Hand-over note after the visit to the mattress-line builder.

They want a two-arm robot cell that sprays hot-melt glue on a mattress core and lays a quilted panel on it. Two people now do this by hand, and panels land crooked. They'd put about 20 cells a year into their lines. Their customers want to repair the arms themselves with catalogue motors and gears, so the arms have to be ours.

What it must do:
- One mattress every 30 s, two shifts a day.
- Mattresses 1,600 to 2,000 mm wide and 2,000 to 2,200 mm long, on cores up to 250 mm thick.
- Panels are soft and porous, about 18 mm thick and 4 kg. They must land within 3 mm.
- A panel in the air must not drop at an emergency stop, or when air or current fails.
- Each arm carries 200 kg of tool and work together, on a tool face to ISO 9409-1-160-11-M12, as they own other tools.

What it must fit:
- Cores and panels arrive from the same end, cores at 860 mm above the floor and panels over them at 1,430 mm. The next machine takes the mattress at 840 mm.
- Standing equipment within 7 by 6.5 m, under 3.5 m of headroom. Control cabinets and fence stand outside that. We may anchor to the floor.
- The plants' fork trucks lift 2 t, so no single unit may weigh more.
- Supply is 400 V three-phase and air at 6 bar. Their glue is sprayed at 160 °C.

The halls are dry and heated, but there's fibre dust and glue mist.

On our side: we're a small special-machine builder. A run of this size pays for no press tools, and our mill can't take a large welded frame.

# The design

**Where the arms must reach**

Cores and panels arrive one above the other, so the table gets two belts, at 852 and 1,422 mm. A roller conveyor with its top at 845 mm follows, and each hand-over steps down a little. One arm stands on each side of the line.

Laying sets the arm's length. Every core stops with its front edge at the same sensor, so the shortest core, 2,000 mm, has its middle farthest away: 2.91 m from the laying arm's waist axis, or 2.59 m from its shoulder. To hover 150 mm over a 250 mm core, the wrist must be 2,608 mm from the shoulder. A lower arm of 1,135 mm and a forearm of 1,592.5 mm, set 200 mm above the elbow, stretch to 2,740 mm. With the arm's foot on the floor, the same point would be 2,809 mm away, out of reach. So each arm stands on a pedestal 780 mm high.

Arm and pedestal together would pass the fork truck's 2 t. They're separate units, joined by eight M24 bolts. A folded arm is lifted in two fork pockets, one along each side. On short pockets at the rear feet alone it would tip forward, so each pocket is 685 mm long and screwed to the rear and the front foot. It comes off whole after the lift, so that nobody can later lift on the rear feet alone. One pair serves both arms, and then one pocket hangs on each pedestal.

**Six axes and 200 kg**

All motors are catalogue servos with brakes, and all reducers are cycloidal units with their own main bearings, so most joints need only pilots and bolt circles in the castings.

- Elbow: with the tool facing down, 200 kg at 1.59 m is 3.1 kN m. Forearm and wrist bring it to about 5.6 kN m, an estimate. Through 193:1 at 85% the motor gives 34 N m, of 45 at rest. The reducer is rated at 4.9 kN m, so it's over its full-life rating. With gripper and panel I expect 4.5.
- Shoulder: 200 kg at 2.73 m is 5.4 kN m before the arm's own weight, and the reducer is rated at 7.0. A larger reducer would also need a larger motor, so I add a spring balancer. Three nested springs of 106 N/mm together pull 14 kN upright and, 240 mm further on, 39 kN at full lean. On a lever of 220 mm that takes off 8.5 kN m. I estimate that 6.6 kN m remain, or 38 N m at the motor.
- Waist: 200 kg at 2.9 m is 1,680 kg m², and the arm about doubles it. The peak of 7,800 N m gives over 2 rad/s².
- Roll and bend: 200 kg with its centre 0.4 m from the axis asks 785 N m of 1,300. Held straight out, it also tilts the roll reducer's bearing with about 3.4 kN m of the 5.7 allowed; forearm, wrist and acceleration come on top, and must be added up before release.
- Turn: the gripper, some 125 kg, has about 94 kg m². The peak of 1,500 N m turns it at 16 rad/s².

Axes 1 to 3 have hard stops. At the shoulder the drive's peak of 17.5 kN m on 255 mm is 69 kN. It acts 27 mm from the boss on a 40 mm pin, which makes 295 MPa. At the elbow 53 kN act 45 mm out and make 380; quenched and tempered 42CrMo4 yields at 750.

At 40 arms a year, patterns pay. Base, turret, lower arm, elbow housing, forearm, extension and tilt housing are sand-cast ductile iron; the wrist housing and the covers are aluminium, to spare the elbow. Each casting is machined only at its faces, bores and threads. The heavy junction of drum and barrel in the elbow housing may hold small voids, so I'd section the first one.

**A pedestal that can't go on the mill**

Drive peak and balancer together put 26 kN m on the turret. The weight of arm, pedestal and load, about 23 kN, holds back 17 kN m at most over the frame's edge, 0.73 m out, so the frame needs its twelve anchors. The arm's seat must be flat, but our mill can't take the welded frame. A 28 mm seat plate is therefore faced by itself, shimmed on the welded top and held by twelve M16 screws.

**Holding a panel that leaks air**

Suction cups fail on porous quilting. I use 28 heads with two slanted needles each. An air cylinder drives them 20 mm at 45°, so that the points stand 12 mm below the shoe, in an 18 mm panel. The valves keep their place without current and check valves hold the air, so a stop leaves the needles in.

The heads hang on four bars, each of which a small servo slides 150 mm inward. That brings the side needles to 738 mm from the middle, inside the 800 mm of the narrowest panel; drawn outward, the bars also flatten the sheet. The frame is bolted from extruded aluminium with inner webs, between which the screws clamp without crushing it.

**One pass of glue**

A single nozzle laying 176 mm lanes would travel twelve times 2.2 m, or 26 m, per mattress. Twelve valves on one bar do it in one pass, and the outer ones stay shut on narrow cores. The bar is an aluminium extrusion with bores for glue, air and a 3 kW heater. It hangs on stainless brackets and laminate pads inside a sheet hood that shields people from the hot bar. The nozzles end 5 mm below its lip, so it catches only mist that rises. The melter is bought and stands beside this arm.

**Finding panel and core**

Two cameras and a line laser in a beam between table and conveyor look up at the carried panel. Two pushers centre the core; they stand 2,240 mm apart when open and close to 1,440. A sensor stops the core's front edge to within 1 mm, which leaves 2 mm for cameras and arm.

Frames are sawn tube and laser-cut, folded sheet, welded and coated. That needs no press tools. The gripper's two sections and the spray bar's are extruded to drawing, though: their dies must be priced before release, or stock sections found. Belts, drums, rollers, slides and cylinders are bought.

**Lines across moving joints**

Power, signals and air rise through the hollow waist, pass the elbow in a 42.5 mm conduit and run through the hollow roll axis. Each tool's lines part at one plug under the wrist and cross the last two axes in a free loop. The hot glue hose stays outside the arm, where it can be changed, with loops over the joints.

**Building and opening it**

Conveyor, table, beam and glue stand are set up first, then the pedestals are anchored. Each arm is built from the waist outward; pinions go on their motors at the bench, and each motor then goes in from outside, the wrist's two together with their gear plate or reducer. The balancer is closed under a press. To take it off later, a jack screw in place of its rear plug holds the springs before the rod's pin is drawn. Tools go on last, each placed by two dowels.

**Against the brief**

- 30 s: to be tested. Running in takes 2.84 m at 0.33 m/s, or 8.6 s; centring up to 2, spraying about 4.5 and laying about 5 make some 20 s.
- Sizes: pushers, belts and reach meet them, and the decks leave over 440 mm for a 250 mm core. A 2,200 mm panel hangs 154 mm past its end needles; whether it lies flat is to be tested.
- 3 mm: to be tested.
- No dropped panel: to be tested. The valves leave the needles in, but how long the cylinders hold without supply isn't known.
- 200 kg: missed for full life at the elbow reducer, though at only about half its peak. Held straight out instead of down, a load centred 0.4 m beyond the wrist adds up to 0.8 kN m, which can take the shoulder over its rating too. With the gripper drawn here I expect 5.1 kN m at the shoulder, within its 7.0; the elbow's 4.5 is too near its 4.9 for an estimate, and grows when the gripper doesn't face down. The elbow must get the shoulder's reducer, rated at 7.0 for 5.6 + 0.8 = 6.4 kN m, with a larger housing, a wider top to the lower arm and a stop further out that bears the new peak of 17.5 kN m; the 5.6 is an estimate, so the weights behind it must be checked first. Stronger balancer springs must bring the shoulder's 6.6 + 0.8 = 7.4 kN m, and the heavier elbow, back under 7.0; their size and the load on pins and anchors have to be worked out.
- Tool face: met, with eleven M12 threads and a 12 mm dowel hole on a 160 mm circle, round a 100 mm pilot.
- Heights: met, with steps of 5 to 8 mm. Whether a soft core crosses the 0.48 m from the last drum to the first roller without sagging is to be tested.
- Floor: met, 6.0 by 5.9 m. The waiting hood swings about 1.1 m past the glue stand, and the fence must allow for it.
- Headroom: met at 3.1 m in the working cycle. Stretched straight up, the wrist would reach 4.3 m, so a limit in the controller must keep arm and tool below 3.4 m; it has still to be programmed.
- 2 t a unit: met by estimate, about 1.5 t for an arm. The whole cell is estimated at 5.7 t.
- 400 V, 6 bar, 160 °C: met; arm motors, belt drums and melter are bought for 400 V, the needle cylinders give 90 N at 6 bar, and the bar loses an estimated 1.75 kW of its heater's 3.
- Repair with catalogue drives: met for motors and reducers, though the waist's reducer is ordered with a drain, and each reducer with an input gear or shaft to suit; missed for the spur gears at waist, roll and bend, which are made to drawing. They must become stock gears with only bore and keyway cut to suit; tooth counts, strength and centre distances have to be worked out, and the castings follow.
- Two shifts, dust and mist: oil rooms are sealed, but some mist escapes the hood; wear is to be tested. The cameras look up through open windows, which must get panes that can be wiped.

The model that follows still has the old elbow reducer, springs and spur gears. All three hold up the arm's release, the gears because the patterns depend on their centres.

design.py (build123d, millimetres) builds the pieces and their assembly, and ends with product, the parts list, where each made piece names the folder of its shop programs. Its other words: bodies: what moves as one, the first standing still; joins: how the copies of a body hold; joints: a tree, each at 0 in the pose drawn; stops: copies that meet at the end of a range; loops: pins that close a linkage; couples: gears, screws, belts and cables; springs: their two ends; cables: drawn only; order: each copy with the way it comes from, and how far; show: about six seconds of the product at work; stands: false if it is held, hung or bolted down; mounted: what a wall, door or bench holds; yearly: how many are made in a year; spec: the ratings, loads, sizes and flows of such a product; drives: what moves each axis; tools: tool points with their payload. Part 1 of 6:

FILE: design.py
"""Two-arm mattress gluing and layer-laying cell: two six-axis arms, needle gripper, spray hood, belt table, camera beam, roller conveyor and melter."""

import functools
import math
from bisect import bisect
from collections import defaultdict, namedtuple
from contextlib import contextmanager
from itertools import accumulate

from build123d import *


X, Y, Z = Vector(1, 0, 0), Vector(0, 1, 0), Vector(0, 0, 1)
Arm = namedtuple("Arm", "base turret lower upper wrist tilt tool plugs")
Bolts = namedtuple("Bolts", "circle count d")
Motor = namedtuple("Motor", "name sold_as frame length socket plate pilot bolts shaft reach end_screw kg plug")
Plug = namedtuple("Plug", "name thread nut length")
Reducer = namedtuple("Reducer", "name sold_as flange pilot back rim body length hub bore case_bolts hub_bolts ratio kg")
Spring = namedtuple("Spring", "outer wire coils free hand")

# ---- Standard sizes
CLEARANCE = {3: 3.4, 4: 4.5, 5: 5.5, 6: 6.6, 8: 9, 10: 11, 12: 13.5, 16: 17.5, 24: 25}
PITCH = {3: 0.5, 4: 0.7, 5: 0.8, 6: 1, 8: 1.25, 10: 1.5, 12: 1.75, 16: 2, 24: 3}
CAP_HEAD = {3: (5.5, 2.5), 4: (7, 3), 5: (8.5, 4), 6: (10, 5), 8: (13, 6), 10: (16, 8), 12: (18, 10), 16: (24, 14)}  # ISO 4762: head, key
BUTTON_HEAD = {4: (7.6, 2.2, 2.5), 5: (9.5, 2.75, 3), 6: (10.5, 3.3, 4), 8: (14, 4.4, 5)}  # ISO 7380: head, height, key
HEX_HEAD = {10: (16, 6.4), 24: (36, 15)}  # ISO 4017: flats, height
FINE = {10: 1, 12: 1.5, 16: 1.5, 22: 1.5, 23: 1, 24: 2, 25: 1.5, 40: 1.5}  # pitches of plugs, unions, glands and the rod end
PLUG_LENGTH, OIL_PLUG = {10: 8, 16: 10}, 16  # DIN 906 taper plugs
CLINCH_HOLE, RIVET_NUT = 5.4, (7, 10)  # for an M4 clinch nut; hole and set length of an M5 rivet nut
KEY_WIDTH, KEY_PROUD = {19: 6, 22: 6, 35: 10, 55: 16, 120: 16}, 3  # DIN 6885 keys by shaft
KEYWAY = KEY_WIDTH | {55: 16.1, 120: 16.1}  # D10 in the pressed wheels, so that they find their key under the press; the press fit keeps them free of backlash
SLOTTED = {4: 6.5, 5: 8}  # length of the slots for the outer screws of a long sheet; the heads cover them
SPOT_FACES = {6: (12, 1.5), 16: (26, 3)}  # across and deep, under a head on a casting
CIRCLIPS = {55: (52, 64, 2, 7), 120: (117, 129, 2, 12)}  # by shaft: groove, outside, thickness, shaft beyond the wheel; DIN 471 and a light snap ring
TIGHT, LEAD_IN = 0.04, 1  # on a pressed pin, chamfer of a seat
LIGHT, FREE = 0.01, 0.02  # tight in a keyed hub, and at the ring of a bearing that turns under its load; play at the other ring
END_WASHERS, END_GAP = {12: (13.5, 44, 4), 8: (9, 28, 3)}, 0.5  # DIN 440; a shaft ends so far inside the hub that its screw clamps
DOWEL, RECESS, SPIGOT, RELIEF = 10, 7, 5, (4, 0.5)
DIAMOND = (3.5, 7.5)  # half diagonals of a diamond pin's four flats, along and across the radius
GROMMET, EARTH_LUG, EARTH_BOSS = (36, 44), 18, (20, 15)  # bore and hole; reach of a ring terminal; across and high
TOOLING, TOOLING_SINK, SMALL_SINK = 6.6, (20, 7), (16, 6)  # holes by which a piece is bolted down for machining, and room for the heads
LARGE_PLUG, SMALL_PLUG, PLUG_THREAD = Plug("Large plug", 40, 48, 46), Plug("Small plug", 23, 28, 40), 8  # keyed circular connectors M40 and M23; length from the socket's mouth
MASTER = (7, 8)  # one reamed seat on each side of every axis: a gauge with two pins enters both only at the axis's zero

# ---- Arm: axes (x forward, y to the left, z up; each link has its origin on its own axis)
SHOULDER, LOWER_ARM, ELBOW_RISE, FOREARM, WRIST = (320, 780), 1135, 200, 1592.5, 200
AXES = {  # range from the upright pose, speed, rated and peak torque: the lesser of the reducer's and of 85% of the motor's through the gearing
    "waist": ((-170, 170), 100, 3100, 7800),
    "shoulder": ((-65, 85), 90, 7000, 17500),
    "elbow": ((-180, 70), 90, 4900, 12250),
    "roll": ((-300, 300), 170, 1300, 2900),
    "bend": ((-130, 130), 120, 1300, 2900),
    "turn": ((-360, 360), 190, 625, 1500),
}

# ---- Arm: motors and reducers. At the axes' top speeds the large and medium motors turn 3150 rpm at most, and at 1.7 and 1.5 Nm/A induce 320 and 285 V.
LARGE_MOTOR = Motor("Large motor", "AC servo motor 400 V 7.9 kW, 45 Nm at rest, 25 Nm at 3000 rpm, 120 Nm peak, 3500 rpm at most, with 24 V brake, resolver and keyed socket M40", 180, 290, 200, 18, 114.3, Bolts(200, 4, 12), 35, 79, 12, 36, LARGE_PLUG)
MEDIUM_MOTOR = Motor("Medium motor", "AC servo motor 400 V 3.3 kW, 15 Nm at rest, 10.5 Nm at 3000 rpm, 45 Nm peak, 4000 rpm at most, with 24 V brake, resolver and keyed socket M23", 130, 250, 220, 12, 110, Bolts(145, 4, 8), 22, 58, 8, 14, SMALL_PLUG)
SMALL_MOTOR = Motor("Small motor", "AC servo motor 400 V 2 kW, 6.4 Nm at 3000 rpm, 19 Nm peak, 5000 rpm at most, with 24 V brake, resolver and keyed socket M23", 100, 195, 86, 10, 95, Bolts(115, 4, 6), 19, 40, 6, 7, SMALL_PLUG)
WAIST_GEAR = Reducer("Waist reducer", "hollow cycloidal reducer 420 mm 56:1 3100 Nm, with a drain through its output", 420, 350, 40, 30, 60, 75, 290, 90, Bolts(388, 16, 12), Bolts(230, 12, 16), 56, 80)
SHOULDER_GEAR = Reducer("Shoulder reducer", "cycloidal reducer 395 mm 203:1 7000 Nm", 395, 335, 55, 30, 62, 78, 290, 0, Bolts(366, 20, 12), Bolts(235, 18, 16), 203, 88)
ELBOW_GEAR = Reducer("Elbow reducer", "cycloidal reducer 325 mm 193:1 4900 Nm", 325, 275, 45, 30, 62, 78, 240, 0, Bolts(300, 20, 12), Bolts(185, 16, 16), 193, 56)
WRIST_GEAR = Reducer("Wrist reducer", "hollow cycloidal reducer 245 mm 37:1 1300 Nm, tilting 5700 Nm", 245, 200, 35, 22, 48, 60, 170, 34, Bolts(223, 12, 10), Bolts(104, 12, 12), 37, 20)
FLANGE_GEAR = Reducer("Flange reducer", "cycloidal reducer 185 mm 121:1 630 Nm, greased for life", 185, 150, 38, 18, 40, 50, 124, 0, Bolts(168, 8, 8), Bolts(76, 8, 10), 121, 9)

# ---- Arm: spur stages
GEAR_WIDTH, BACKLASH, INPUT_WEB = 30, 0.2, 10
WAIST_MODULE, WAIST_PINION, WAIST_WHEEL, WAIST_SHAFT = 3, 34, 112, 120
MODULE, PINION, IDLER, WHEEL, WHEEL_SHAFT = 2.5, 24, 78, 72, 55  # one train serves roll and bend
IDLER_AT = MODULE * (WHEEL + IDLER) / 2
PINION_AT = IDLER_AT + MODULE * (IDLER + PINION) / 2
GEAR_PLATE, GEAR_LIFT, IDLER_SPIGOT = 20, 8, 20
IDLER_BEARING, SHAFT_BEARING, TILT_BEARING = (25, 47, 12), (65, 90, 13), (130, 165, 18)  # 6005, 61913, 61826, all with C3 clearance
SHAFT_COLLAR, BEARING_FLOAT, BEARING_LIP = (72, 6), 0.5, 84  # the 61913's inner ring lies between a collar and a spacer; its outer ring floats so far each way, up to the roll plate's lip
REAR_RECESS = SPIGOT + 0.1  # the roll plate bears on the housing's pad, and not on its spigot
O_RING_LEAD = (4.5, 14)  # long and angle: the bend plate's bore opens to 202.2 for a ring of 201.2
WAIST_SEAL, ROLL_SEAL = (100, 120, 12), (40, 52, 7)  # DIN 3760
O_RING_GROOVE = (2.4, 4)  # deep, wide: a 3 mm cord is squeezed by a fifth
# Axes 1 to 5 run in oil. Flange sealant closes the machined faces of motors, hubs, gear plates and covers, and with them the tooling holes; it has no thickness here

# ---- Arm: base and turret
FOOT_EDGE, FOOT_THICK, BASE_TOP, BASE_DECK, BASE_RIBS = 360, 42, 192, 152, 24
FOOT_BOLTS = [(sx * x, sy * y) for sx in (1, -1) for sy in (1, -1) for x, y in ((325, 255), (255, 325))]  # eight M24
NECK_END, NECK_HEIGHT = -420, 90
NECK_BOLTS, NECK_EARTH = [(y, z) for y in (-75, 75) for z in (-40, 40)], (76, 0)
PLUG_BOX = (160, 560, 185, 2)  # deep, wide, high, sheet
POCKET_SIZE, POCKET_X, POCKET_Z = (150, 100, 685, 8), -265, 46  # fork-lift pocket: wide, high, long, wall; it has a lug at the rear foot and one at the front
POCKET_LUG, POCKET_BOLTS = (155, 20), (-55, 55)  # long and thick; if one lug bears a whole side of the folded arm at 1.5 g, each of its M16 has 6 kN of shear and 25 kN of pull, and bears 75 and 125
POCKET_BOSS, POCKET_HUNG = (40, 32), 480  # across and high; the hung pocket's level above the floor
# An arm is lifted on two pockets, with its weight between their lugs. They come off once it stands; one pair serves both arms, and one pocket hangs on each pedestal
DRAIN_ANGLE, DRAIN_AT, DRAIN_Z, DRAIN_BOSS, DRAIN_BORES = 270, 128, 168, (240, 40), (11, 13)  # the waist's oil runs down through the reducer's carrier and out through the base
DRAIN_SEAL = (14, 2.5, 1.9)  # bore, cord and depth of its recess: squeezed by 24%
RIB_THREADS = (240, 178)  # radius and height of an M12 in each plain rib, for stops that narrow the waist's range
TURRET_FOOT, TURRET_RADIUS, GEAR_ROOM_TOP, TURRET_TOP = 260, 235, 374, 398
WAIST_MOTOR_ANGLE, WAIST_MOTOR_PAD = 130, 409
DECK_RIBS = ((166, 445), (228, 420), (268, 325))  # angle and reach; they take the balancer's pull into the drum
CHEEK_IN, CHEEK_DISH, CHEEK_OUT = 20, 115, 170
FEED_RIB = [(412, 384, 36), (420, 610, 34)]  # in the turret's leg; the cheek's ring is fed through it as it freezes
BOARD_ROOM_AT, BOARD_COVER = (305, 465), (280, 250, 4)  # wide, high, sheet
BOARD_COVER_BOLTS = [(x, z) for x in (-120, 120) for z in (-105, 105)]
ARM_BOARDS, BOARD_POSTS = (-52, 52), [(x, z) for x in (-38, 38) for z in (-60, 60)]
BRAKE_BUTTONS, BATTERY_WINDOW = [(0, z) for z in range(-50, 51, 20)], (56, 64)

# ---- Arm: end stops of axes 1 to 3; one pin serves them all, at shoulder and elbow in a buffer
STOP_PIN, STOP_SEAT, STOP_BOSS, BUFFER = (40, 110), 45, 76, (40, 60, 40)
WAIST_STOP, STOP_BLOCK, STOP_BLOCK_BOLTS = 262, (80, 50, 40), (-20, 20)  # the pin's radius
SHOULDER_STOP, STOP_LUG = 255, (60, 70, -4)  # the buffers' radius; the lower arm's lug: wide, long, its face
SHOULDER_BOSS, SHOULDER_HORN = (90, 18), (200, 75)  # across and proud of the cheek; the horn that carries it: root radius and thickness. The drive's peak puts 69 kN on it
ELBOW_STOP, ELBOW_STOP_ANGLE, ELBOW_STOP_FACE = 230.5, 38, -155  # this buffer meets the lower arm's front and back

# ---- Arm: balancer
TRUNNION, BALANCER_Y, CRANK, CRANK_PIN, TRUNNION_PIN = (-400, 685), -110, 225, 25, 40
CRANK_ANGLE = math.degrees(math.atan2(TRUNNION[1] - SHOULDER[1], TRUNNION[0] - SHOULDER[0]))
EAR_IN, EAR_OUT, BARREL_SIDE, FORK_GAP_AT_EYE, FORK_WIDTH = 196, 236, 194, 35, 90  # barrel and eye touch no cast face
EYE, EYE_WIDTH, EYE_SHANK, EYE_LENGTH, EYE_NUT = 60, 31, 94, 64, (36, 12)  # rod end ISO 12240-4, series K, size 25; EYE_LENGTH is what stands out of the rod
BARREL_RADIUS, BARREL_BORE, BARREL_REAR, BARREL_FLOOR, BARREL_NOSE, CAP_DIAMETER, CAP_THICK = 170, 314, -245, 245, 296, 390, 20
CAP_ANGLES, CAP_CIRCLE, PLUG_BOLTS = [q + a for q in (45, 135, 225, 315) for a in (-11, 0, 11)], 364, Bolts(116, 8, 8)
ROD_DIAMETER, ROD_LENGTH, PISTON_THICK, ROD_THREAD, TRUNNION_BOLTS = 40, 647, 18, 24, Bolts(76, 2, 8)
# The rod runs in two bushes, 182 apart, and carries the piston 9 clear of the cast bore. Ridges centre each spring at both ends; neighbours lie 8 apart and are wound opposite ways
GUIDE_SLEEVE, GUIDE_FLANGE, GUIDE_SCREWS = (60, 44, 206), (104, 16), Bolts(84, 6, 8)  # outside, bore and length in the barrel; across and thick
NEST = {"outer": Spring(296, 26, 4.75, 590, "right"), "middle": Spring(228, 21, 6.5, 585, "left"), "inner": Spring(170, 17, 9.25, 580, "right")}  # 14 kN upright; 39 kN and 8.5 kNm at full lean
RIDGE, RIDGE_PLAY, SEAT_THICK, NEST_HOLES = 12, (1.5, 2), 8, Bolts(104, 6, TOOLING)  # high; inside and outside a spring; the holes hold both discs on the mill
ROD_BUSH, TRUNNION_BUSH = (ROD_DIAMETER + 0.06, 50, 40), (TRUNNION_PIN + 0.06, 50, 30)  # ISO 4379, bores E6; 16 MPa in the trunnions at full lean
THRUST_WASHER, END_PLAY = (26, 49.9, 1.5), 0.3  # under each trunnion pin's end
SHOULDER_POSE = -5
CRANK_TO_TRUNNION = math.sqrt(math.dist(TRUNNION, SHOULDER) ** 2 + CRANK**2 - 2 * math.dist(TRUNNION, SHOULDER) * CRANK * math.cos(math.radians(SHOULDER_POSE)))
PISTON_AT = CRANK_TO_TRUNNION - EYE_LENGTH - ROD_LENGTH - RIDGE
SPRING_SEAT, SEAT_BORE = BARREL_FLOOR - SEAT_THICK, GUIDE_SLEEVE[0] + 0.3
SPRING_FITTED = SPRING_SEAT - PISTON_AT

# ---- Arm: lower arm, as rows (along, rear, front, right, left, fullness left and right, widest line)
LOWER_ARM_ROWS = [
    (-190, -190, 190, -275, -56, (6, 3), -125), (40, -190, 190, -275, -56, (6, 3), -125), (190, -184, 186, -258, -54, (6, 3.5), -122),
    (340, -168, 182, -226, -54, (6, 4), -120), (560, -160, 178, -236, -78, (6, 4), -140), (790, -152, 180, -268, -130, (6, 4), -185),
    (950, -150, 172, -288, -148, (6, 4), -205), (1090, -152, 154, -298, -170, (6, 3.5), -222), (1287, -152, 152, -298, -170, (6, 3.5), -222),
]
LOWER_ARM_WALL, HUB_WEB = 16, 28
CAST_WEB = HUB_WEB + SPOT_FACES[16][1]  # between the screws' seats
ARM_OVALS = [(370, -55, 4, 44, 30), (520, -72, 8, 70, 120), (800, -132, 10, 70, 130)]  # shallow recesses on the inner face: along, y, slope, wide, long

# ---- Arm: housing, forearm and wrist
ELBOW_FACE, ELBOW_MOTOR_PAD, HOUSING_REAR, HOUSING_FRONT, REAR_SPIGOT = -95, 45, -125, 270, 110
REAR_PAD, REAR_BOLTS = 228, Bolts(150, 6, 10)
ROLL_CASE = [(0, 0, 118), (85, -45, 122), (385, -45, 50), (385, 70, 50), (300, 80, 70)]
WRIST_CASE = [(0, 0, 152), (335, 0, 118)]
ROLL_COVER_DEPTH, BEND_COVER_DEPTH, CABLE_COVER_DEPTH, COVER_WALL, COVER_LIP = 62, 66, 52, 7, 12
FOREARM_WEB, TILT_WEB, BEND_PLATE_BOLTS = 32, 18, Bolts(276, 4, 8)
ELBOW_RELIEF, RELIEF_WALL = (335, 4), 18  # room for the elbow reducer's flange: across and corner radius; the barrel's core keeps so far from it
ROLL_COVER_SCREWS = Bolts(178, 3, 6)  # round the cable's boss; they close the threads for a dress pack's bracket
ROLL_COVER_PLUGS, BEND_COVER_PLUGS = [(176, -90), (300, 108)], [(250, -84), (250, 84)]
FOREARM_END, EXTENSION, TUBE_RADIUS, TUBE_BORE, TUBE_FLANGE, TUBE_PILOT, TUBE_BOLTS = 790, 240, 84, 136, (226, 22), 150, Bolts(198, 12, 10)
WRIST_REAR = FOREARM_END + EXTENSION - FOREARM
WRIST_RIGHT, WRIST_LEFT, FORK_GAP, FORK_ROOT, BEND_SEAT = -162, 140, 105, -228, -126
TILT_SIDE, TILT_REAR, TILT_FRONT, TILT_BORE, TOOL_OUTLET = 95, -130, 124, 128, -440
TUBE_DOWEL = (86, 7.5)  # radius and angle
OUTLET_PAD, OUTLET_BORE, OUTLET_BOLTS = -116, 30, (-33, 33)  # under the wrist, for the tool's socket
OUTLET_FLANGE, OUTLET_MOUTH, TOOL_SPOUT = 4, 13, (45, 0, 20)  # the plug's spout, from the socket's mouth
TOOL_FLANGE, TOOL_PILOT, TOOL_BOLTS, TOOL_DOWEL, TOOL_SPIGOT = 200, 100, Bolts(160, 11, 12), 12, (94, 8)  # ISO 9409-1-160-11-M12

# ---- Conduits and the glue hose, outside diameters
CONDUIT, TOOL_CONDUIT, GLUE_HOSE = 42.5, 28.5, 32  # NW 36, bore 36.3, for lines of 16, 12 and 4 x 10 that pack to 34.1; NW 23, for 12 and 10

# ---- Pedestal and floor frame, about the arm's first axis
SEAT_HEIGHT, PEDESTAL, PEDESTAL_WALL, SEAT_PLATE, SEAT_HALF, PEDESTAL_TOP = 780, 880, 10, 28, 410, 20
SEAT_BOLTS = [(x, y) for x in (-385, -130, 130, 385) for y in (-385, -130, 130, 385) if 385 in (abs(x), abs(y))]
SEAT_SPARE, SEAT_HOLES, TOP_OPENING = 2, [(x, y) for x in (-190, 190) for y in (-190, 0, 190)], 700
FLOOR_PLATE, FLOOR_PLATE_WIDE, FRAME_TUBE, FRAME_LONG, FRAME_DEEP = 25, 200, 100, 2000, 1300
GUSSET = (90, 110, 10)
NEAR_ARM, FAR_ARM = (3930, -1975, 90, 1.3), (2320, 2440, -90, 0)  # x, y, heading, droop of the forearm

# ---- Table
LEG, LEG_PLATE, FOOT_HEIGHT = 80, 20, 55
TABLE_LEGS, TABLE_HALF, TABLE_RAIL, TABLE_RAIL_X = (10, 2095), 1210, (40, 120, 3), (-90, 2215)
DECKS = {"Upper": (1420, 1200), "Lower": (850, 1130)}  # top of the bed, half the width between the rails
DRUM, DRUM_X, BELT, BED, END_PLATE, BED_TIE = 100, (-150, 2275), 2, (2270, 540, 2), 8, 40
DRUM_SHAFT, DRUM_FLATS, JACK_AT, RAIL_CAP = 30, 25, 16, 8
BED_FLANGE, V_GUIDE = 20, (10, 6)  # each belt has a guide K10 along its middle, which runs in a groove of both drums and between the bed strips
PANEL_SIZE, PANEL_AT = (2000, 1800, 18), (1232, 68)

# ---- Camera beam
LINE_Y = 150
BEAM_X, BEAM_TOP, BEAM_DEEP, BEAM_SHEET, BEAM_HALF, POST, POST_HALF, BEAM_END = 2485, 1455, 160, 3, 1080, 120, 1430, 1540
BEAM_WINDOWS, BEAM_WINDOW = [(k - 4) * 195 for k in range(9)], (76, 150)
POST_PLATE, CAMERA_Y, STOP_Y = (480, 170, 15), (-390, 0, 390), -100
STATION_Z, STATION_BOLTS = 940, (-46, 46)  # a stop button on each post, at hand from the aisle
SENSOR_LENS, SENSOR_BOLTS, PANEL_SENSOR = 9, (-20, 20), (-200, -33)  # distance sensors: the lens beside the screws; the place of the beam's

# ---- Conveyor, about its centre
CONVEYOR_X, CONVEYOR_LONG, CONVEYOR_HALF = 3895, 2490, 1338
CHANNEL, CHANNEL_FOOT, CONVEYOR_TIE, SKIRT = (90, 68, 4), 765, 60, 2  # channel: high, wide, sheet
ROLLER, ROLLER_Z, ROLLER_COUNT, ROLLER_PITCH, ROLLER_HEAD = 76, 807, 14, 175, 60
CORE_SIZE, CORE_X = (2100, 2000, 200), 170
RAIL_SLITS = (21, 72)  # over the channel's foot
PUSHER_X, PUSHER_Z, PUSHER_LONG, PUSHER_SHEET = ROLLER_PITCH / 2, 935, 1680, 3  # each stand straddles a roller
PUSHER_TRAVEL = (-120, 280)  # inward from the core as drawn: the plates stand 2240 to 1440 apart, and close on the line to any width between
PUSHER_BRIDGE, PUSHER_STAND, PUSHER_ARCH = (490, 96, 68, 5), (234, 982, 15), (132, 880)  # long, high, deep, sheet; wide, top, thick; wide, top
PUSHER_FOOT, PUSHER_TABLE, PUSHER_BEARER, BEARER_TOP = (60, 104, 12), (250, 110, 72), (120, 60, 3), 660  # under the rollers
FLARE = (170, 20)  # long and angle: it opens 58, and a core from the middle of the lower belt stands 30 into the open pusher's way
TIE_SENSOR = 6

# ---- Glue stand
STAND_AT, STAND_SIZE, STAND_TUBE, STAND_FOOT, STAND_PLATE = (5480, -2145), (600, 1000, 565), 40, 64, 15
MELTER_FEET_X, MELTER_FEET_Y, BEARER = (-170, 200), (-340, 370), (50, 10)

# ---- Gripper, about the tool flange
ADAPTER, HUB_PLATE = (190, 56), (420, 15)
RIM, RIM_TOP, RIM_SHEET, RIM_LIP, LIP_BEND = (2180, 2060, 240), 34, 2, 18, 3
SPAR, BAR, HANGER, SHOE_Z = (40, 60, 2), 40, 16, -405
WEBS, LAND, BAR_GROOVE, SIZING = (5, 7), 7.5, 2, 150  # the sections' inner webs and tapped lands, and the bars' stroke
GUIDE_HIGH, RAIL_HIGH, RAIL_WEB, CARRIAGE = 28, 15.5, 7, 50  # low ball guide, size 20
RIM_SPAR, END_SPAR, HUB_SPAR, BAY, BAR_INSET = 1008, 1066, 170, 528, 108
X_SPARS = [-RIM_SPAR, BAY - RIM_SPAR, -HUB_SPAR, HUB_SPAR, RIM_SPAR - BAY, RIM_SPAR]
Y_SPARS = [-END_SPAR, BAY - END_SPAR, END_SPAR - BAY, END_SPAR]
LONG_BAR_AT, SHORT_BAR_AT = RIM_SPAR - BAR_INSET, END_SPAR - BAR_INSET
LONG_HEADS, SHORT_HEADS = [-965, -785, -475, -285, -95, 95, 285, 475, 785, 965], [-285, -95, 95, 285]
SHOE_SHEET, SHOE_HEEL, CYLINDER_AT, NEEDLE_STROKE, NEEDLE, NEEDLE_X = 5, -127, 73, 20, (2, 40), (-16, 16)
CONTROL_BOX, CONTROL_AT, CARD, CARD_HOLES = (300, 400, 80, 2), (-760, 325), (160, 120, 1.6), [(x, y) for x in (-74, 0, 74) for y in (-54, 0, 54) if x or y]
CARD_POST, CARD_CHANNELS, SERVO_ROW, OUTPUT_ROW, INLET_PLUG, BUS_PLUG = 15, (-54, -22, 22, 54), -52, 53, (70, 17), (72, -22)
ISLAND_PLUGS = [(x, 27) for x in (-60, -43, -26)]

# ---- Spray hood, about the tool flange
HOOD_WIDE, HOOD_SHEET = 600, 2
HOOD_SIDE = [(600, -ADAPTER[1]), (1165, -285), (1165, -425), (1105, -515)]  # from the roof's edge down to the lip
HOOD_WINDOW = [(580, -105), (1092, -313), (1092, -447)]
MANIFOLD, MANIFOLD_Z, VALVES, VALVE_PITCH, HANGER_Y = (60, 60, 2100), -390, 12, 176, 440


# ======================================================================== Features
ADD, CUT = Mode.ADD, Mode.SUBTRACT
UPRIGHT = (Align.CENTER, Align.CENTER, Align.MIN)


def polar(radius, angle):
    return radius * math.cos(math.radians(angle)), radius * math.sin(math.radians(angle))


def slip(d):
    """A pilot for a seat of diameter d; its play outlasts the scatter of a milled seat."""
    return d - (0.04 if d <= 50 else 0.1 if d <= 180 else 0.2)


def ring_of(bolts):
    """The places of a bolt circle, straddling the centre lines."""
    return [polar(bolts.circle / 2, (k + 0.5) * 360 / bolts.count) for k in range(bolts.count)]


def between(bolts):
    """The places halfway between those of ring_of."""
    return [polar(bolts.circle / 2, k * 360 / bolts.count) for k in range(bolts.count)]


def row(count, pitch):
    return [(k - (count - 1) / 2) * pitch for k in range(count)]


def facing(origin, way):
    """A work plane at origin that looks along way."""
    return Plane(Vector(origin), x_dir=Y if abs(way.X) > 0.9 else X, z_dir=way)


def flipped(plane, height=0):
    return Plane(plane.offset(height).origin, x_dir=plane.x_dir, z_dir=-plane.z_dir)


def outline(corners):
    """A face through corners (x, y) or (x, y, radius)."""
    points, ends = [Vector(c[0], c[1]) for c in corners], []
    for k, (corner, p) in enumerate(zip(corners, points)):
        if len(corner) < 3 or not corner[2]:
            ends.append((p, None, p))
            continue
        a, b = (points[k - 1] - p).normalized(), (points[(k + 1) % len(points)] - p).normalized()
        half = math.radians(a.get_angle(b)) / 2
        back = corner[2] / math.tan(half)
        ends.append((p + a * back, p + (a + b).normalized() * (corner[2] / math.sin(half) - corner[2]), p + b * back))
    edges = []
    for (start, middle, end), following in zip(ends, ends[1:] + ends[:1]):
        edges += [Edge.make_three_point_arc(start, middle, end)] if middle is not None else []
        edges += [Edge.make_line(end, following[0])] if (following[0] - end).length > 1e-6 else []
    return Face(Wire(edges))


def panel(x0, x1, y0, y1, radius=0):
    return outline([(x0, y0, radius), (x1, y0, radius), (x1, y1, radius), (x0, y1, radius)])


def round_face(d, x=0, y=0):
    return Face(Wire.make_circle(d / 2, Plane((x, y, 0))))


def hull(circles, grow=0):
    """The face that a belt round circles (x, y, radius), taken anticlockwise, encloses."""
    pairs = list(zip(circles, circles[1:] + circles[:1]))
    ways = [math.degrees(math.atan2(b[1] - a[1], b[0] - a[0]) - math.acos((a[2] - b[2]) / math.dist(a[:2], b[:2]))) for a, b in pairs]
    on = lambda c, angle: Vector(c[0], c[1]) + Vector(polar(c[2] + grow, angle))
    edges = []
    for k, (a, b) in enumerate(pairs):
        sweep = (ways[k] - ways[k - 1]) % 360
        edges += [Edge.make_three_point_arc(on(a, ways[k - 1]), on(a, ways[k - 1] + sweep / 2), on(a, ways[k])), Edge.make_line(on(a, ways[k]), on(b, ways[k]))]
    return Face(Wire(edges))


def pierced(face, openings):
    return Face(face.outer_wire(), [opening.outer_wire() for opening in openings])


def slab(plane, faces, z0, z1, mode=ADD):
    """Extrudes one face or several from z0 to z1 above plane."""
    faces = faces if isinstance(faces, list) else [faces]
    extrude([plane.offset(z0) * face for face in faces], z1 - z0, dir=plane.z_dir, mode=mode)


def side_slab(faces, y0, y1, mode=ADD):
    """Extrudes a side view, drawn in x and z, from y0 to y1."""
    slab(Plane.XZ, faces, -y1, -y0, mode)


def block(x0, x1, y0, y1, z0, z1, mode=ADD, radius=0):
    slab(Plane.XY, panel(x0, x1, y0, y1, radius), z0, z1, mode)


def disc(plane, d, z0, z1, mode=ADD, at=((0, 0),)):
    with Locations(plane.offset(z0)), Locations(*at):
        Cylinder(d / 2, z1 - z0, align=UPRIGHT, mode=mode)


def turned(plane, profile, mode=ADD):
    """Revolves a profile of (radius, height) or (radius, height, fillet) about the plane's normal."""
    upright = Plane(plane.origin, x_dir=plane.x_dir, z_dir=-plane.y_dir)
    revolve(upright * outline(profile), Axis(plane.origin, plane.z_dir), mode=mode)


def blend(plane, sections, mode=ADD, ruled=False):
    """Lofts through (height, face) above plane."""
    loft([plane.offset(z) * face for z, face in sections], ruled=ruled, mode=mode)


def holes(plane, at, d, depth):
    disc(plane, d, -depth, 0, CUT, at)


def through(plane, at, thread, depth):
    holes(plane, at, CLEARANCE[thread], depth)


def tapped(plane, at, thread, depth=None):
    holes(plane, at, thread, depth or 2 * thread + 6)


def spot_faces(plane, at, thread):
    """Cut seats for the heads of screws, with their floors on plane."""
    across, deep = SPOT_FACES[thread]
    disc(plane, across, 0, deep, CUT, at)


def seat(plane, d, depth, stock=0, open_end=False):
    """A bored seat with its lead-in; with stock, the cored hole that it is bored from."""
    r, floor = d / 2 - stock, -depth + (0 if open_end else stock)
    mouth = [(r, stock + 1), (0, stock + 1)] if stock else [(r, -LEAD_IN), (r + LEAD_IN, 0), (0, 0)]
    turned(plane, [(0, floor), (r, floor), *mouth], CUT)


def hub_seat(plane, reducer, web, stock):
    """Where a link sits on a reducer's output: the pilot recess, the bolt circle and the hole for its dowel."""
    seat(plane, reducer.hub, RECESS, stock)
    if not stock:
        through(plane, ring_of(reducer.hub_bolts), reducer.hub_bolts.d, RECESS + web)
        holes(plane, [(dowel_radius(reducer), 0)], DOWEL, RECESS + 8)


def dowel_radius(reducer):
    return reducer.hub / 2 - 10


def diamond_pin():
    """The section of the pin on a reducer's output: the pilot centres the link, and the pin only clocks it."""
    x, y = DIAMOND
    return (round_face(slip(DOWEL)) & outline([(x, 0), (0, y), (-x, 0), (0, -y)])).face()


def case_seat(plane, reducer, depth, stock, thread_depth=None):
    """Where a reducer's case sits in a housing."""
    seat(plane, reducer.pilot, depth, stock, open_end=True)
    if not stock:
        tapped(plane, ring_of(reducer.case_bolts), reducer.case_bolts.d, thread_depth)


def motor_seat(plane, motor, wall, stock=0):
    seat(plane, motor.pilot, wall, stock, open_end=True)
    if not stock:
        tapped(plane, ring_of(motor.bolts), motor.bolts.d, 25)


def oil_ports(planes, wall):
    for plane in planes:
        disc(plane, OIL_PLUG, -wall - 3, 2, CUT)


def tooling_holes(plane, at, depth, sink=None):
    holes(plane, at, TOOLING, depth)
    for x, y in at if sink else ():
        (d, deep), point = sink, math.tan(math.radians(31))
        turned(plane.shift_origin(plane.from_local_coords((x, y, 0))), [(0, 0), (0, -deep - point * d / 2), (d / 2, -deep), (d / 2, 0)], CUT)


def master_seat(point, way):
    d, depth = MASTER
    disc(facing(point, way), d, -depth, 3, CUT)


def stop_boss(plane, depth, stock, d=STOP_BOSS, proud=0):
    disc(plane, d, -depth, proud + stock)
    seat(plane.offset(proud), STOP_PIN[0], STOP_SEAT + proud, stock)


def keyed_socket(mouth, plug, length=14):
    """A connector's socket; the plug's nut screws on it."""
    r = plug.thread / 2
    disc(mouth, plug.thread, -length, 0)
    disc(mouth, plug.thread - 6, -PLUG_THREAD - 0.5, 0, CUT)
    slab(mouth, panel(r - 5, r - 2, -1.5, 1.5), -PLUG_THREAD - 0.5, 0)


def plug_face(plug):
    """Room for the socket's wall and key, between a plug's nut and its insert."""
    r = plug.thread / 2
    turned(Plane.XY, [(r - 3.2, -PLUG_THREAD), (r, -PLUG_THREAD), (r, 0), (r - 3.2, 0)], CUT)
    block(r - 5.2, r - 3, -1.7, 1.7, -PLUG_THREAD, 0, CUT)


def keyed_bore(d, z0, z1):
    turned(Plane.XY, [(0, z0), (d / 2 + 0.5, z0), (d / 2, z0 + 0.5), (d / 2, z1), (0, z1)], CUT)
    block(0, d / 2 + KEY_PROUD + 0.3, -KEYWAY[d] / 2, KEYWAY[d] / 2, z0, z1, CUT)


def key(d, z0, z1):
    block(d / 2 - 4, d / 2 + KEY_PROUD, -KEY_WIDTH[d] / 2 + 0.02, KEY_WIDTH[d] / 2 - 0.02, z0, z1)


def teeth(module, count):
    """An involute spur gear's outline, with a tooth on +x."""
    pitch = module * count / 2
    base, tip, root = pitch * math.cos(math.radians(20)), pitch + module, pitch - 1.25 * module
    involute = lambda r: math.tan(a := math.acos(min(base / r, 1))) - a
    half = lambda r: math.degrees((math.pi * module / 2 - BACKLASH / 2) / (2 * pitch) + involute(pitch) - involute(r))
    low = max(base, root)
    edges = []
    for k in range(count):
        middle = k * 360 / count
        at = lambda r, side, turn=0: Vector(polar(r, middle + turn + side * half(r)))
        for side in (-1, 1):
            edges.append(Edge.make_spline([at(low + (tip - low) * f, side) for f in (0, 0.15, 0.4, 0.7, 1)]))
            edges += [Edge.make_line(at(root, side), at(low, side))] if low > root else []
        edges += [Edge.make_line(at(tip, -1), at(tip, 1)), Edge.make_line(at(root, 1), at(root, -1, 360 / count))]
    return Face(Wire(edges))


def section(x, y0, y1, z0, z1, n, mid):
    """The outline across X at x: y0 to y1 wide at height mid, z0 to z1 high; n says how full it is above and below."""
    y, half, edges = (y0 + y1) / 2, (y1 - y0) / 2, []
    for high, power in zip((z1 - mid, z0 - mid), n):
        turns = [k * math.pi / 400 for k in range(401)]
        rise = [abs(math.sin(t)) ** (2 / power) if 0 < k < 400 else 0 for k, t in enumerate(turns)]
        fine = [Vector(x, y + half * math.copysign(abs(math.cos(t)) ** (2 / power), math.cos(t)), mid + high * r) for t, r in zip(turns, rise)]
        run = [0, *accumulate((b - a).length for a, b in zip(fine, fine[1:]))]
        spots = [(bisect(run, s := run[-1] * k / 12) - 1, s) for k in range(1, 12)]
        points = [fine[0], *(fine[i] + (fine[i + 1] - fine[i]) * ((s - run[i]) / (run[i + 1] - run[i])) for i, s in spots), fine[-1]]
        ways = [Vector(0, 0, way * high).normalized() * (run[-1] / 12) for way in (1, -1)]
        edges.append(Edge.make_spline(points, ways, parameters=list(range(13)), scale=False))
    return Wire(edges)


def barrel_end(last, depth):
    """Rows that close a link's end as a barrel about Z."""
    x, y0, y1, z0, z1, n, mid = last
    y, out = (y0 + y1) / 2, []
    for f in (0.12, 0.2, 0.3, 0.4, 0.5, 0.6, 0.7, 0.8, 0.87, 0.93, 0.97, 0.99, 1):
        fz = 1 - (1 - f) ** 4 * 1.3
        out.append((x + depth * (1 - math.sqrt(1 - f * f)), y + (y0 - y) * f, y + (y1 - y) * f, mid + (z0 - mid) * fz, mid + (z1 - mid) * fz, n, mid))
    return out


def even(rows, count=36):
    """Rows at even steps, on curves that pass through the given ones and never overshoot them."""
    flat = [(*r[:5], *r[5], r[6]) for r in rows]
    steps = [math.hypot(b[0] - a[0], max(abs(v - u) for u, v in zip(a[1:5], b[1:5]))) for a, b in zip(flat, flat[1:])]
    rates = [[(v - u) / h for u, v in zip(a, b)] for a, b, h in zip(flat, flat[1:], steps)]
    slopes = [rates[0], *([2 * p * q / (p + q) if p * q > 0 else 0 for p, q in zip(a, b)] for a, b in zip(rates, rates[1:])), rates[-1]]
    out = []
    for i in range(count):
        s, k = i * sum(steps) / (count - 1), 0
        while k < len(steps) - 1 and s > steps[k]:
            s, k = s - steps[k], k + 1
        t, h = s / steps[k], steps[k]
        r = [(1 + 2 * t) * (1 - t) ** 2 * a + t * (1 - t) ** 2 * h * p + t * t * (3 - 2 * t) * b + t * t * (t - 1) * h * q for a, b, p, q in zip(flat[k], flat[k + 1], slopes[k], slopes[k + 1])]
        out.append((*r[:5], (r[5], r[6]), r[7]))
    return out


@functools.cache
def lower_arm_skin(wall=0):
    """The lower arm's smooth body, or with a wall the room inside it."""
    rows = [(r[0], r[1] + wall, r[2] - wall, r[3] + wall, r[4] - wall, *r[5:]) for r in LOWER_ARM_ROWS]
    first, last = (rows[0][0] + wall, *rows[0][1:]), (rows[-1][0] - wall, *rows[-1][1:])
    rows = barrel_end(first, first[2]) + rows[1:-1] + barrel_end(last, -last[2])[::-1]
    along = Plane((0, 0, 0), x_dir=Z, z_dir=Y)
    return Solid.make_loft([along * section(*r) for r in even(rows)])


def folded(path, thick, radius=None):
    """The section of a sheet with one face along path and its thickness to the left, bent either way."""
    radius, points = radius or thick, [Vector(p) for p in path]
    lefts = [Z.cross(b - a).normalized() for a, b in zip(points, points[1:])]
    inner = [p + (a + b) * (thick / (1 + a.dot(b))) for p, a, b in zip(points, lefts[:1] + lefts, lefts + lefts[-1:])]
    turns = [0, *(1 if a.cross(b).Z > 0 else -1 for a, b in zip(lefts, lefts[1:])), 0]
    bend = lambda turn: 0 if not turn else radius + thick * (turn > 0)
    return outline([(p.X, p.Y, bend(t)) for p, t in zip(points, turns)] + [(p.X, p.Y, bend(-t)) for p, t in zip(inner, turns)][::-1])


def tube(wide, high, wall, length):
    """A rectangular hollow section along z from 0, wide along x."""
    slab(Plane.XY, panel(-wide / 2, wide / 2, -high / 2, high / 2, 2 * wall), 0, length)
    slab(Plane.XY, panel(wall - wide / 2, wide / 2 - wall, wall - high / 2, high / 2 - wall, wall), 0, length, CUT)


def hexagon(flats):
    return outline([polar(flats / math.sqrt(3), a) for a in range(0, 360, 60)])


# ======================================================================== Standard parts
def make_cap_screw(d, length):
    head, socket = CAP_HEAD[d]
    with BuildPart() as screw:
        turned(Plane.XY, [(0, -length), (d / 2, -length), (d / 2, 0), (head / 2, 0), (head / 2, 0.9 * d), (head / 2 - 0.1 * d, d), (0, d)])
        slab(Plane.XY, hexagon(socket), 0.45 * d, d, CUT)
    return screw.part


def make_button_screw(d, length):
    head, high, socket = BUTTON_HEAD[d]
    with BuildPart() as screw:
        turned(Plane.XY, [(0, -length), (d / 2, -length), (d / 2, 0), (head / 2, 0), (head / 2, 0.2 * high), (0.4 * head, 0.7 * high), (0.27 * head, high), (0, high)])
        slab(Plane.XY, hexagon(socket), 0.35 * high, high, CUT)
    return screw.part


def make_hex_bolt(d, length):
    flats, high = HEX_HEAD[d]
    with BuildPart() as bolt:
        disc(Plane.XY, d, -length, 0)
        slab(Plane.XY, hexagon(flats), 0, high)
    return bolt.part


def make_ring(bore, outside, width):
    """A bush, seal, washer or bearing ring, standing on z = 0."""
    with BuildPart() as ring:
        turned(Plane.XY, [(bore / 2, 0), (outside / 2, 0), (outside / 2, width), (bore / 2, width)])
    return ring.part


def make_nut(d, flats, high, collar=0):
    """On z = 0; a collar holds the nylon ring of a lock nut."""
    with BuildPart() as nut:
        slab(Plane.XY, hexagon(flats), 0, high)
        disc(Plane.XY, flats - 1, 0, high + collar)
        disc(Plane.XY, d, 0, high + collar, CUT)
    return nut.part


def make_flange_nut():
    with BuildPart() as nut:
        disc(Plane.XY, 10, 0, 1)
        slab(Plane.XY, hexagon(7), 1, 5.5)
        disc(Plane.XY, 4, 0, 5.5, CUT)
    return nut.part


def make_clinch_nut():
    with BuildPart() as nut:
        turned(Plane.XY, [(2, -0.9), (CLINCH_HOLE / 2, -0.9), (CLINCH_HOLE / 2, 0), (3.95, 0), (3.95, 2), (2, 2)])
    return nut.part


def make_rivet_nut():
    """Flush with the wall at z = 0; the bulge that setting raises behind the wall is left off"""
    outside, length = RIVET_NUT
    with BuildPart() as nut:
        turned(Plane.XY, [(2.5, -length), (outside / 2, -length), (outside / 2, 0), (2.5, 0)])
    return nut.part


def make_plug(d):
    """DIN 906; it seals on its taper thread, which is drawn straight."""
    with BuildPart() as plug:
        disc(Plane.XY, d, -PLUG_LENGTH[d], 0)
        slab(Plane.XY, hexagon(d / 2), -5, 0, CUT)
    return plug.part


def make_fitting(d, thread, flats, high, bore):
    """A union or gland: its hexagon stands on z = 0, its thread points down."""
    with BuildPart() as fitting:
        disc(Plane.XY, d, -thread, 0)
        slab(Plane.XY, hexagon(flats), 0, high)
        disc(Plane.XY, bore, -thread, high, CUT)
    return fitting.part


def make_grommet(sheet):
    bore, hole = (d / 2 for d in GROMMET)
    with BuildPart() as grommet:
        turned(Plane.XY, [(bore, -sheet - 3), (hole - 0.5, -sheet - 3), (hole + 1, -sheet - 0.6), (hole + 1, -sheet), (hole, -sheet), (hole, 0), (hole + 3, 0), (hole + 3, 3), (bore, 3)])
    return grommet.part


def make_ring_terminal():
    """Its barrel points along x."""
    with BuildPart() as terminal:
        slab(Plane.XY, hull([(0, 0, 6), (EARTH_LUG - 3, 0, 3)]), 0, 1)
        block(EARTH_LUG - 9, EARTH_LUG, -3, 3, 0, 6)
        disc(Plane.XY, 6.4, 0, 1, CUT)
    return terminal.part


def make_connector(plug):
    """The socket's mouth is z = 0, and the lead leaves along z."""
    r = plug.nut / 2
    with BuildPart() as connector:
        turned(Plane.XY, [(0, -PLUG_THREAD), (r, -PLUG_THREAD), (r, 12), (r - 3, 14), (r - 3, plug.length - 16), (r / 2 + 1, plug.length), (0, plug.length)])
        plug_face(plug)
    return connector.part


def make_o_ring(bore, cord, _):
    with BuildPart() as ring:
        Torus((bore + cord) / 2, cord / 2)
    return ring.part


def make_inner_ring(bore, outside, width):
    with BuildPart() as ring:
        land = bore / 2 + 0.16 * (outside - bore)
        turned(Plane.XY, [(bore / 2, 0), (land, 0), (land, width / 4), (land - 1.5, width / 2), (land, 3 * width / 4), (land, width), (bore / 2, width)])
    return ring.part


def make_outer_ring(bore, outside, width):
    with BuildPart() as ring:
        shield, land = bore / 2 + 0.16 * (outside - bore) + 0.05, outside / 2 - 0.14 * (outside - bore)
        turned(Plane.XY, [(shield, 0.3), (land, 0.3), (land, 0), (outside / 2, 0), (outside / 2, width), (land, width), (land, width - 0.3), (shield, width - 0.3),
                          (shield, 3 * width / 4), (shield - 1.5, width / 2), (shield, width / 4)])
    return ring.part


# ======================================================================== Servo motors: flange on z = 0, shaft along +z
def motor_socket(motor):
    """One socket carries the phases, brake and resolver; the medium motor's is angled toward its rear."""
    if motor is MEDIUM_MOTOR:
        return facing((motor.frame / 2 + 18, 0, -motor.socket - 24), -Z)
    return facing((motor.frame / 2 + 14, 0, -motor.socket), X)


def make_motor_case(motor):
    half, notch = motor.frame / 2, motor.bolts.circle / math.sqrt(8) - CAP_HEAD[motor.bolts.d][0] / 2 - 2
    quarter = [(half - 2, notch, 2), (notch, notch, 5), (notch, half - 2, 2)]
    fluted = outline([(*tuple(Vector(x, y).rotate(Axis.Z, a))[:2], r) for a in (0, 90, 180, 270) for x, y, r in quarter])
    with BuildPart() as case:
        block(-half, half, -half, half, -motor.plate, 0, radius=8)
        through(Plane.XY, ring_of(motor.bolts), motor.bolts.d, motor.plate)
        slab(Plane.XY, fluted, -motor.length, -motor.plate)
        disc(Plane.XY, slip(motor.pilot), 0, SPIGOT)
        if motor is MEDIUM_MOTOR:
            slab(motor_socket(motor), panel(-24, 13, -13, 13, 3), -38, -17)
        keyed_socket(motor_socket(motor), motor.plug, 17)
        for z0, z1 in ((-0.6 * motor.length, -motor.plate - 8), (8 - motor.length, -0.64 * motor.length)):  # winding room, brake and resolver room
            disc(Plane.XY, 0.8 * motor.frame, z0, z1, CUT)
        disc(Plane.XY, motor.shaft + 0.06, 8 - motor.length, SPIGOT, CUT)
    return case.part


def make_motor_rotor(motor):
    """Its gear stops on a shoulder, and is held by a screw in the shaft's end."""
    r, collar, shoulder, end = (motor.shaft + LIGHT) / 2, motor.shaft / 2 + 4, motor.reach - GEAR_WIDTH, motor.reach - END_GAP
    with BuildPart() as rotor:
        disc(Plane.XY, motor.shaft, 14 - motor.length, SPIGOT + 1)
        turned(Plane.XY, [(0, SPIGOT + 1), (collar, SPIGOT + 1), (collar, shoulder), (r, shoulder), (r, end - LEAD_IN), (r - LEAD_IN, end), (0, end)])
        disc(Plane.XY, motor.shaft + 10, -0.6 * motor.length + 0.1, -motor.plate - 8.1)
        disc(Plane.XY, 0.48 * motor.frame, -0.55 * motor.length, -motor.plate - 22)
        key(motor.shaft, shoulder + 2, motor.reach - 2)
        tapped(Plane.XY.offset(end), [(0, 0)], motor.end_screw)
    return rotor.part


def make_motor_stator(motor):
    with BuildPart() as stator:
        turned(Plane.XY, [(r * motor.frame, z) for r, z in ((0.245, -0.58 * motor.length), (0.4, -0.58 * motor.length), (0.4, -motor.plate - 14), (0.245, -motor.plate - 14))])
    return stator.part


def make_motor_brake(motor):
    with BuildPart() as brake:
        disc(Plane.XY, 0.72 * motor.frame, -0.77 * motor.length, -0.64 * motor.length)
        disc(Plane.XY, motor.shaft + 0.4, -motor.length, 0, CUT)
    return brake.part


def make_motor_resolver(motor):
    with BuildPart() as resolver:
        disc(Plane.XY, motor.shaft + 24, 8 - motor.length, 32 - motor.length)
        disc(Plane.XY, motor.shaft + 0.6, -motor.length, 0, CUT)
    return resolver.part


# ======================================================================== Cycloidal reducers: the case's flange from z = 0, the output toward +z
RACE = 14  # section of a main bearing


def races(reducer):
    return 10 - reducer.back + 12 * (reducer is FLANGE_GEAR), reducer.body - 12 - RACE


def o_ring_span(reducer):
    """Where the O-ring lies on the pilot; on the bend axis the wrist reducer's must reach the gear plate."""
    start = -24 if reducer is WRIST_GEAR else -8
    return start, start + O_RING_GROOVE[1]


def input_size(reducer):
    """The outside of a reducer's input gear or shaft."""
    return {WAIST_GEAR: WAIST_SHAFT + 10, WRIST_GEAR: SHAFT_BEARING[0], FLANGE_GEAR: 32}.get(reducer, 56)


def make_reducer_case(reducer):
    pilot, inner, root, (z0, z1) = slip(reducer.pilot) / 2, reducer.hub / 2 + 0.5, reducer.pilot / 2 - O_RING_GROOVE[0], o_ring_span(reducer)
    with BuildPart() as case:
        turned(Plane.XY, [(inner, -reducer.back), (pilot - 1, -reducer.back), (pilot, 1 - reducer.back), (pilot, 0), (reducer.flange / 2, 0), (reducer.flange / 2, reducer.rim),
                          (pilot, reducer.rim), (pilot, reducer.body - 1), (pilot - 1, reducer.body), (inner, reducer.body)])
        for z in races(reducer):
            disc(Plane.XY, reducer.hub + 12, z, z + RACE, CUT)
        disc(Plane.XY, reducer.hub + 16, reducer.body - 8, reducer.body, CUT)  # lip seal
        turned(Plane.XY, [(root, z0), (pilot + 1, z0), (pilot + 1, z1), (root, z1)], CUT)
        through(Plane.XY.offset(reducer.rim), ring_of(reducer.case_bolts), reducer.case_bolts.d, reducer.rim)
        if reducer is FLANGE_GEAR:  # this one comes with a flange for its motor
            back = facing((0, 0, -reducer.back), -Z)
            disc(back, reducer.hub + 2, -14, 0)
            holes(back, [(0, 0)], SMALL_MOTOR.pilot, 14)
            tapped(back, ring_of(SMALL_MOTOR.bolts), SMALL_MOTOR.bolts.d, 14)
    return case.part


def make_reducer_carrier(reducer):
    """The output, with the cranks and lobed discs that it holds."""
    start, race, output = races(reducer)[0] - 6, reducer.hub / 2 - 8.02, Plane.XY.offset(reducer.length)
    with BuildPart() as carrier:
        hub = slip(reducer.hub) / 2
        turned(Plane.XY, [(0, start), (hub, start), (hub, reducer.length - 1), (hub - 1, reducer.length), (0, reducer.length)])
        for z in races(reducer):
            turned(Plane.XY, [(race, z - 0.05), (hub + 1, z - 0.05), (hub + 1, z + RACE + 0.05), (race, z + RACE + 0.05)], CUT)
        disc(Plane.XY, input_size(reducer) + 0.1, start, 20, CUT)
        if reducer.bore:
            disc(Plane.XY, reducer.bore, start, reducer.length, CUT)
            disc(Plane.XY, input_size(reducer) + 10.1, -0.05, 10.05, CUT)  # the input's bearing
        if reducer is WAIST_GEAR:  # its drain, from just over the lip seal to the output's face
            drain, level = polar(DRAIN_AT, -DRAIN_ANGLE), reducer.body - 11
            holes(output, [drain], DRAIN_BORES[0], reducer.length - level + 4)
            holes(output, [drain], DRAIN_SEAL[0] + 2 * DRAIN_SEAL[1], DRAIN_SEAL[2])
            disc(Plane((*drain, level), z_dir=(*drain, 0)), 6, 0, hub - DRAIN_AT + 1, CUT)
        tapped(output, ring_of(reducer.hub_bolts), reducer.hub_bolts.d)
        slab(output, Pos(dowel_radius(reducer), 0) * diamond_pin(), 0, 6)
    return carrier.part


def make_reducer_bearing(reducer):
    with BuildPart() as bearing:
        turned(Plane.XY, [(reducer.hub / 2 - 7.98, 0), (reducer.hub / 2 + 6, 0), (reducer.hub / 2 + 6, RACE), (reducer.hub / 2 - 7.98, RACE)])
    return bearing.part


def make_reducer_seal(reducer):
    return make_ring(slip(reducer.hub), reducer.hub + 16, 8)


def make_reducer_o_ring(reducer):
    """Drawn as squeezed in its groove."""
    with BuildPart() as ring:
        outer, (z0, z1) = reducer.pilot / 2, o_ring_span(reducer)
        inner = outer - O_RING_GROOVE[0]
        turned(Plane.XY, [(inner, z0 + 0.4, 1), (outer, z0 + 0.4, 1), (outer, z1 - 0.4, 1), (inner, z1 - 0.4, 1)])
    return ring.part

def make_input_gear(reducer, motor, motor_at):
    """The reducer's sun gear, bored for a motor whose flange lies motor_at behind the case's."""
    end = motor.reach - motor_at
    with BuildPart() as gear:
        r = input_size(reducer) / 2
        turned(Plane.XY, [(0, end - GEAR_WIDTH), (r, end - GEAR_WIDTH), (r, 18.9), (r - 1, 19.9), (0, 19.9)])
        keyed_bore(motor.shaft, end - GEAR_WIDTH, end)
        through(Plane.XY.offset(end + INPUT_WEB), [(0, 0)], motor.end_screw, INPUT_WEB)
        disc(Plane.XY, CAP_HEAD[motor.end_screw][0] + 2, end + INPUT_WEB, 19.9, CUT)
    return gear.part


def make_input_shaft(reducer, seat_d, wheel_at, bore, collar=False):
    """A hollow reducer's input, with a keyed seat for the wheel, which begins wheel_at behind the case's flange; the long one has a collar for its bearing."""
    with BuildPart() as shaft:
        face, r, journal, (groove, outside, thick, beyond) = -wheel_at - GEAR_WIDTH, (input_size(reducer) + LIGHT) / 2, (seat_d + TIGHT) / 2, CIRCLIPS[seat_d]
        end = face - beyond
        turned(Plane.XY, [(bore / 2, end), (journal - 1, end), (journal, end + 1), (journal, -wheel_at), (r, -wheel_at), (r, 0), (r + 5, 0), (r + 5, 10), (r, 10), (r, 19.9), (bore / 2, 19.9)])
        turned(Plane.XY, [(groove / 2, face - thick - 0.15), (outside / 2, face - thick - 0.15), (outside / 2, face), (groove / 2, face)], CUT)
        key(seat_d, face + 2, -wheel_at - 2)
        if collar:
            (across, long), start = SHAFT_COLLAR, SHAFT_SPACER + SHAFT_BEARING[2] - wheel_at
            turned(Plane.XY, [(r - 1, start), (across / 2, start), (across / 2, start + long), (r - 1, start + long)])
    return shaft.part


def make_circlip(shaft):
    groove, outside, thick, _ = CIRCLIPS[shaft]
    with BuildPart() as clip:
        turned(Plane.XY, [(groove / 2, 0), (outside / 2, 0), (outside / 2, thick), (groove / 2, thick)])
        block(-outside, 0, -3, 3, 0, thick, CUT)
    return clip.part


def make_centre_tube(reducer, outside, length):
    """Turns with the output and keeps the cables off the input shaft."""
    with BuildPart() as pipe:
        turned(Plane.XY, [(reducer.bore / 2, -length), (outside / 2, -length), (outside / 2, 20), (reducer.bore / 2, 20)])
    return pipe.part


# ======================================================================== Arm: work planes that two pieces share
WAIST_CENTRES = WAIST_MODULE * (WAIST_PINION + WAIST_WHEEL) / 2
WAIST_MOTOR = Plane((*polar(WAIST_CENTRES, WAIST_MOTOR_ANGLE), WAIST_MOTOR_PAD), x_dir=(*polar(1, WAIST_MOTOR_ANGLE), 0), z_dir=Z)
WAIST_WHEEL_AT = WAIST_MOTOR_PAD - LARGE_MOTOR.reach
NECK = facing((NECK_END, 0, NECK_HEIGHT), -X)
CHEEK = facing((SHOULDER[0], CHEEK_IN, SHOULDER[1]), -Y)
BOARD_ROOM = facing((BOARD_ROOM_AT[0], CHEEK_OUT + 22, BOARD_ROOM_AT[1]), Y)
LOWER_HUB = facing((0, CHEEK_IN - SHOULDER_GEAR.length + RECESS, 0), Y)
UPPER_HUB = facing((0, ELBOW_FACE - ELBOW_GEAR.length + RECESS, LOWER_ARM), Y)
ROLL_TRAIN = Plane((HOUSING_REAR - GEAR_PLATE, 0, ELBOW_RISE), x_dir=Y, z_dir=-X)
BEND_TRAIN = Plane((0, WRIST_RIGHT - GEAR_PLATE, 0), x_dir=-X, z_dir=-Y)
CABLE_SIDE = Plane((0, WRIST_LEFT, 0), x_dir=-X, z_dir=Y)
ALONG_X = facing((0, 0, 0), X)
FOREARM_START = HOUSING_FRONT + WRIST_GEAR.length - RECESS
CONDUIT_POST = (156, 0, ELBOW_RISE + 132)
SADDLE, WIDE_SADDLE = (34, 0, 26), (40, 0, 32)  # where a clamp holds, from its screw; the wide one holds the arm's own conduit
SHAFT_SPACER = GEAR_LIFT + GEAR_PLATE - SPIGOT + BEARING_FLOAT  # from the roll shaft's bearing to its wheel
CASE_EDGE = hull(ROLL_CASE).edges().filter_by(GeomType.LINE).sort_by(Axis.Y)[-1]  # the roll plate's lower edge, which carries a holder for the wrist's bundle
BUNDLE_POST = Plane(CASE_EDGE.position_at(0.2) - Z * (GEAR_PLATE / 2), x_dir=Z, z_dir=CASE_EDGE.tangent_at(0).cross(Z))
TURRET_POST = Plane((36, -175, 470), x_dir=(*polar(1, 28), 0), z_dir=Z)
DECK, DECK_THICK, DECK_HOLES = Plane.XY.offset(366), 26, [(-400, 40), (-400, -60), (-290, -250), (-130, -270), (20, -275), (290, -50)]
SHOULDER_PAD, ELBOW_PAD, PAD_HOLES = facing((SHOULDER[0], CHEEK_DISH, SHOULDER[1]), Y), facing((0, ELBOW_MOTOR_PAD, 0), Y), ring_of(Bolts(150, 8, TOOLING))
EAR_SIDE, EAR_HOLES = Plane.XZ.offset(-BALANCER_Y - EAR_IN), [(-430, 400), (-430, 450), (-390, 400)]
HUB_HOLES, REAR_HOLES = ring_of(Bolts(124, 8, TOOLING)), [polar(85, 45 - 30 * k) for k in range(8)]
ROOT_WALL, ROOT_HOLES = facing((FORK_ROOT, 0, 0), X), ring_of(Bolts(116, 8, TOOLING))
CHEEK_HOLES, PLATE_HOLES = [polar(138, a) for a in (0, 90, -90, 155, -155)], [polar(98, a) for a in (60, 120, 270)]
WRIST_CHEEKS = [(facing((0, WRIST_RIGHT, 0), -Y), -FORK_GAP - WRIST_RIGHT), (facing((0, WRIST_LEFT, 0), Y), WRIST_LEFT - FORK_GAP)]  # outer face and thickness
WAIST_STOP_SEAT, STOP_PAD = facing((-WAIST_STOP, 0, TURRET_FOOT), -Z), Plane((WAIST_STOP, 0, BASE_TOP))
LUG_ANGLE = math.degrees(math.asin((STOP_LUG[0] + BUFFER[1] + 0.6) / 2 / SHOULDER_STOP))
SHOULDER_STOP_SEATS = [facing((SHOULDER[0] + x, CHEEK_IN, SHOULDER[1] + z), -Y) for end, side in zip(AXES["shoulder"][0], (1, -1)) for x, z in [polar(SHOULDER_STOP, 90 - end + side * LUG_ANGLE)]]
ELBOW_STOP_SEAT = facing(Vector(ELBOW_STOP, ELBOW_STOP_FACE, 0).rotate(Axis.Y, -ELBOW_STOP_ANGLE), -Y)
ROLL_COVER_SEATS = Plane.XY.offset(ROLL_COVER_DEPTH - SPOT_FACES[ROLL_COVER_SCREWS.d][1])
OUTLET = Plane((TOOL_OUTLET, 0, OUTLET_PAD), x_dir=-X, z_dir=-Z)
TOOL_HOLES = [polar(TOOL_BOLTS.circle / 2, 30 * (k + 1)) for k in range(TOOL_BOLTS.count)]  # the dowel has the twelfth place

# Threads for the holders of the spray arm's glue hose, all on the arm's right
SEAT_POST = Plane((258, -385, 0), x_dir=-Y, z_dir=Z)
EAR_POST = Plane((-60, BALANCER_Y - EAR_OUT, 354), x_dir=Z, z_dir=-Y)
ARM_POST = Plane((-24, -246, 560), x_dir=X, z_dir=-Y)
HOSE_POST = Plane((222, -140, ELBOW_RISE), x_dir=Z, z_dir=-Y)
WRIST_POST = Plane((-510, -150, 0), x_dir=(-1, 0, -1), z_dir=-Y)


# Fillers and drains
WAIST_PORTS = [Plane((*polar(150, 250), TURRET_TOP)), Plane((*polar(TURRET_RADIUS, 200), 320), z_dir=(*polar(1, 200), 0))]
WAIST_DRAIN = facing((*polar(DRAIN_BOSS[0], DRAIN_ANGLE), DRAIN_Z), Vector(polar(1, DRAIN_ANGLE)))
SHOULDER_PORTS = [SHOULDER_PAD.shift_origin(SHOULDER_PAD.origin + Vector(x, 0, z)) for x, z in (polar(144, a) for a in (70, 110, 270))]
ELBOW_PORTS = [Plane(Vector(151, -15, 0).rotate(Axis.Y, -angle), z_dir=Vector(*polar(1, 24)).rotate(Axis.Y, -angle)) for angle in (165, 255)]
ROLL_PORTS = [Plane(Vector(222, *polar(134, 240)) + Z * ELBOW_RISE, z_dir=(0, *polar(1, 240)))]
ROLL_COVER_PORTS, BEND_COVER_PORTS = ([Plane((*p, depth)) for p in at] for at, depth in ((ROLL_COVER_PLUGS, ROLL_COVER_DEPTH), (BEND_COVER_PLUGS, BEND_COVER_DEPTH)))


def trunnion_face(side):
    return facing((TRUNNION[0], BALANCER_Y + side * EAR_OUT, TRUNNION[1]), Y * side)


def rim_bolts(case, count):
    rim = hull(case, -8).outer_wire()
    return [(round(p.X, 1), round(p.Y, 1)) for p in (rim.position_at((k + 0.5) / count) for k in range(count))]


ROLL_COVER_BOLTS, WRIST_COVER_BOLTS = rim_bolts(ROLL_CASE, 10), rim_bolts(WRIST_CASE, 12)
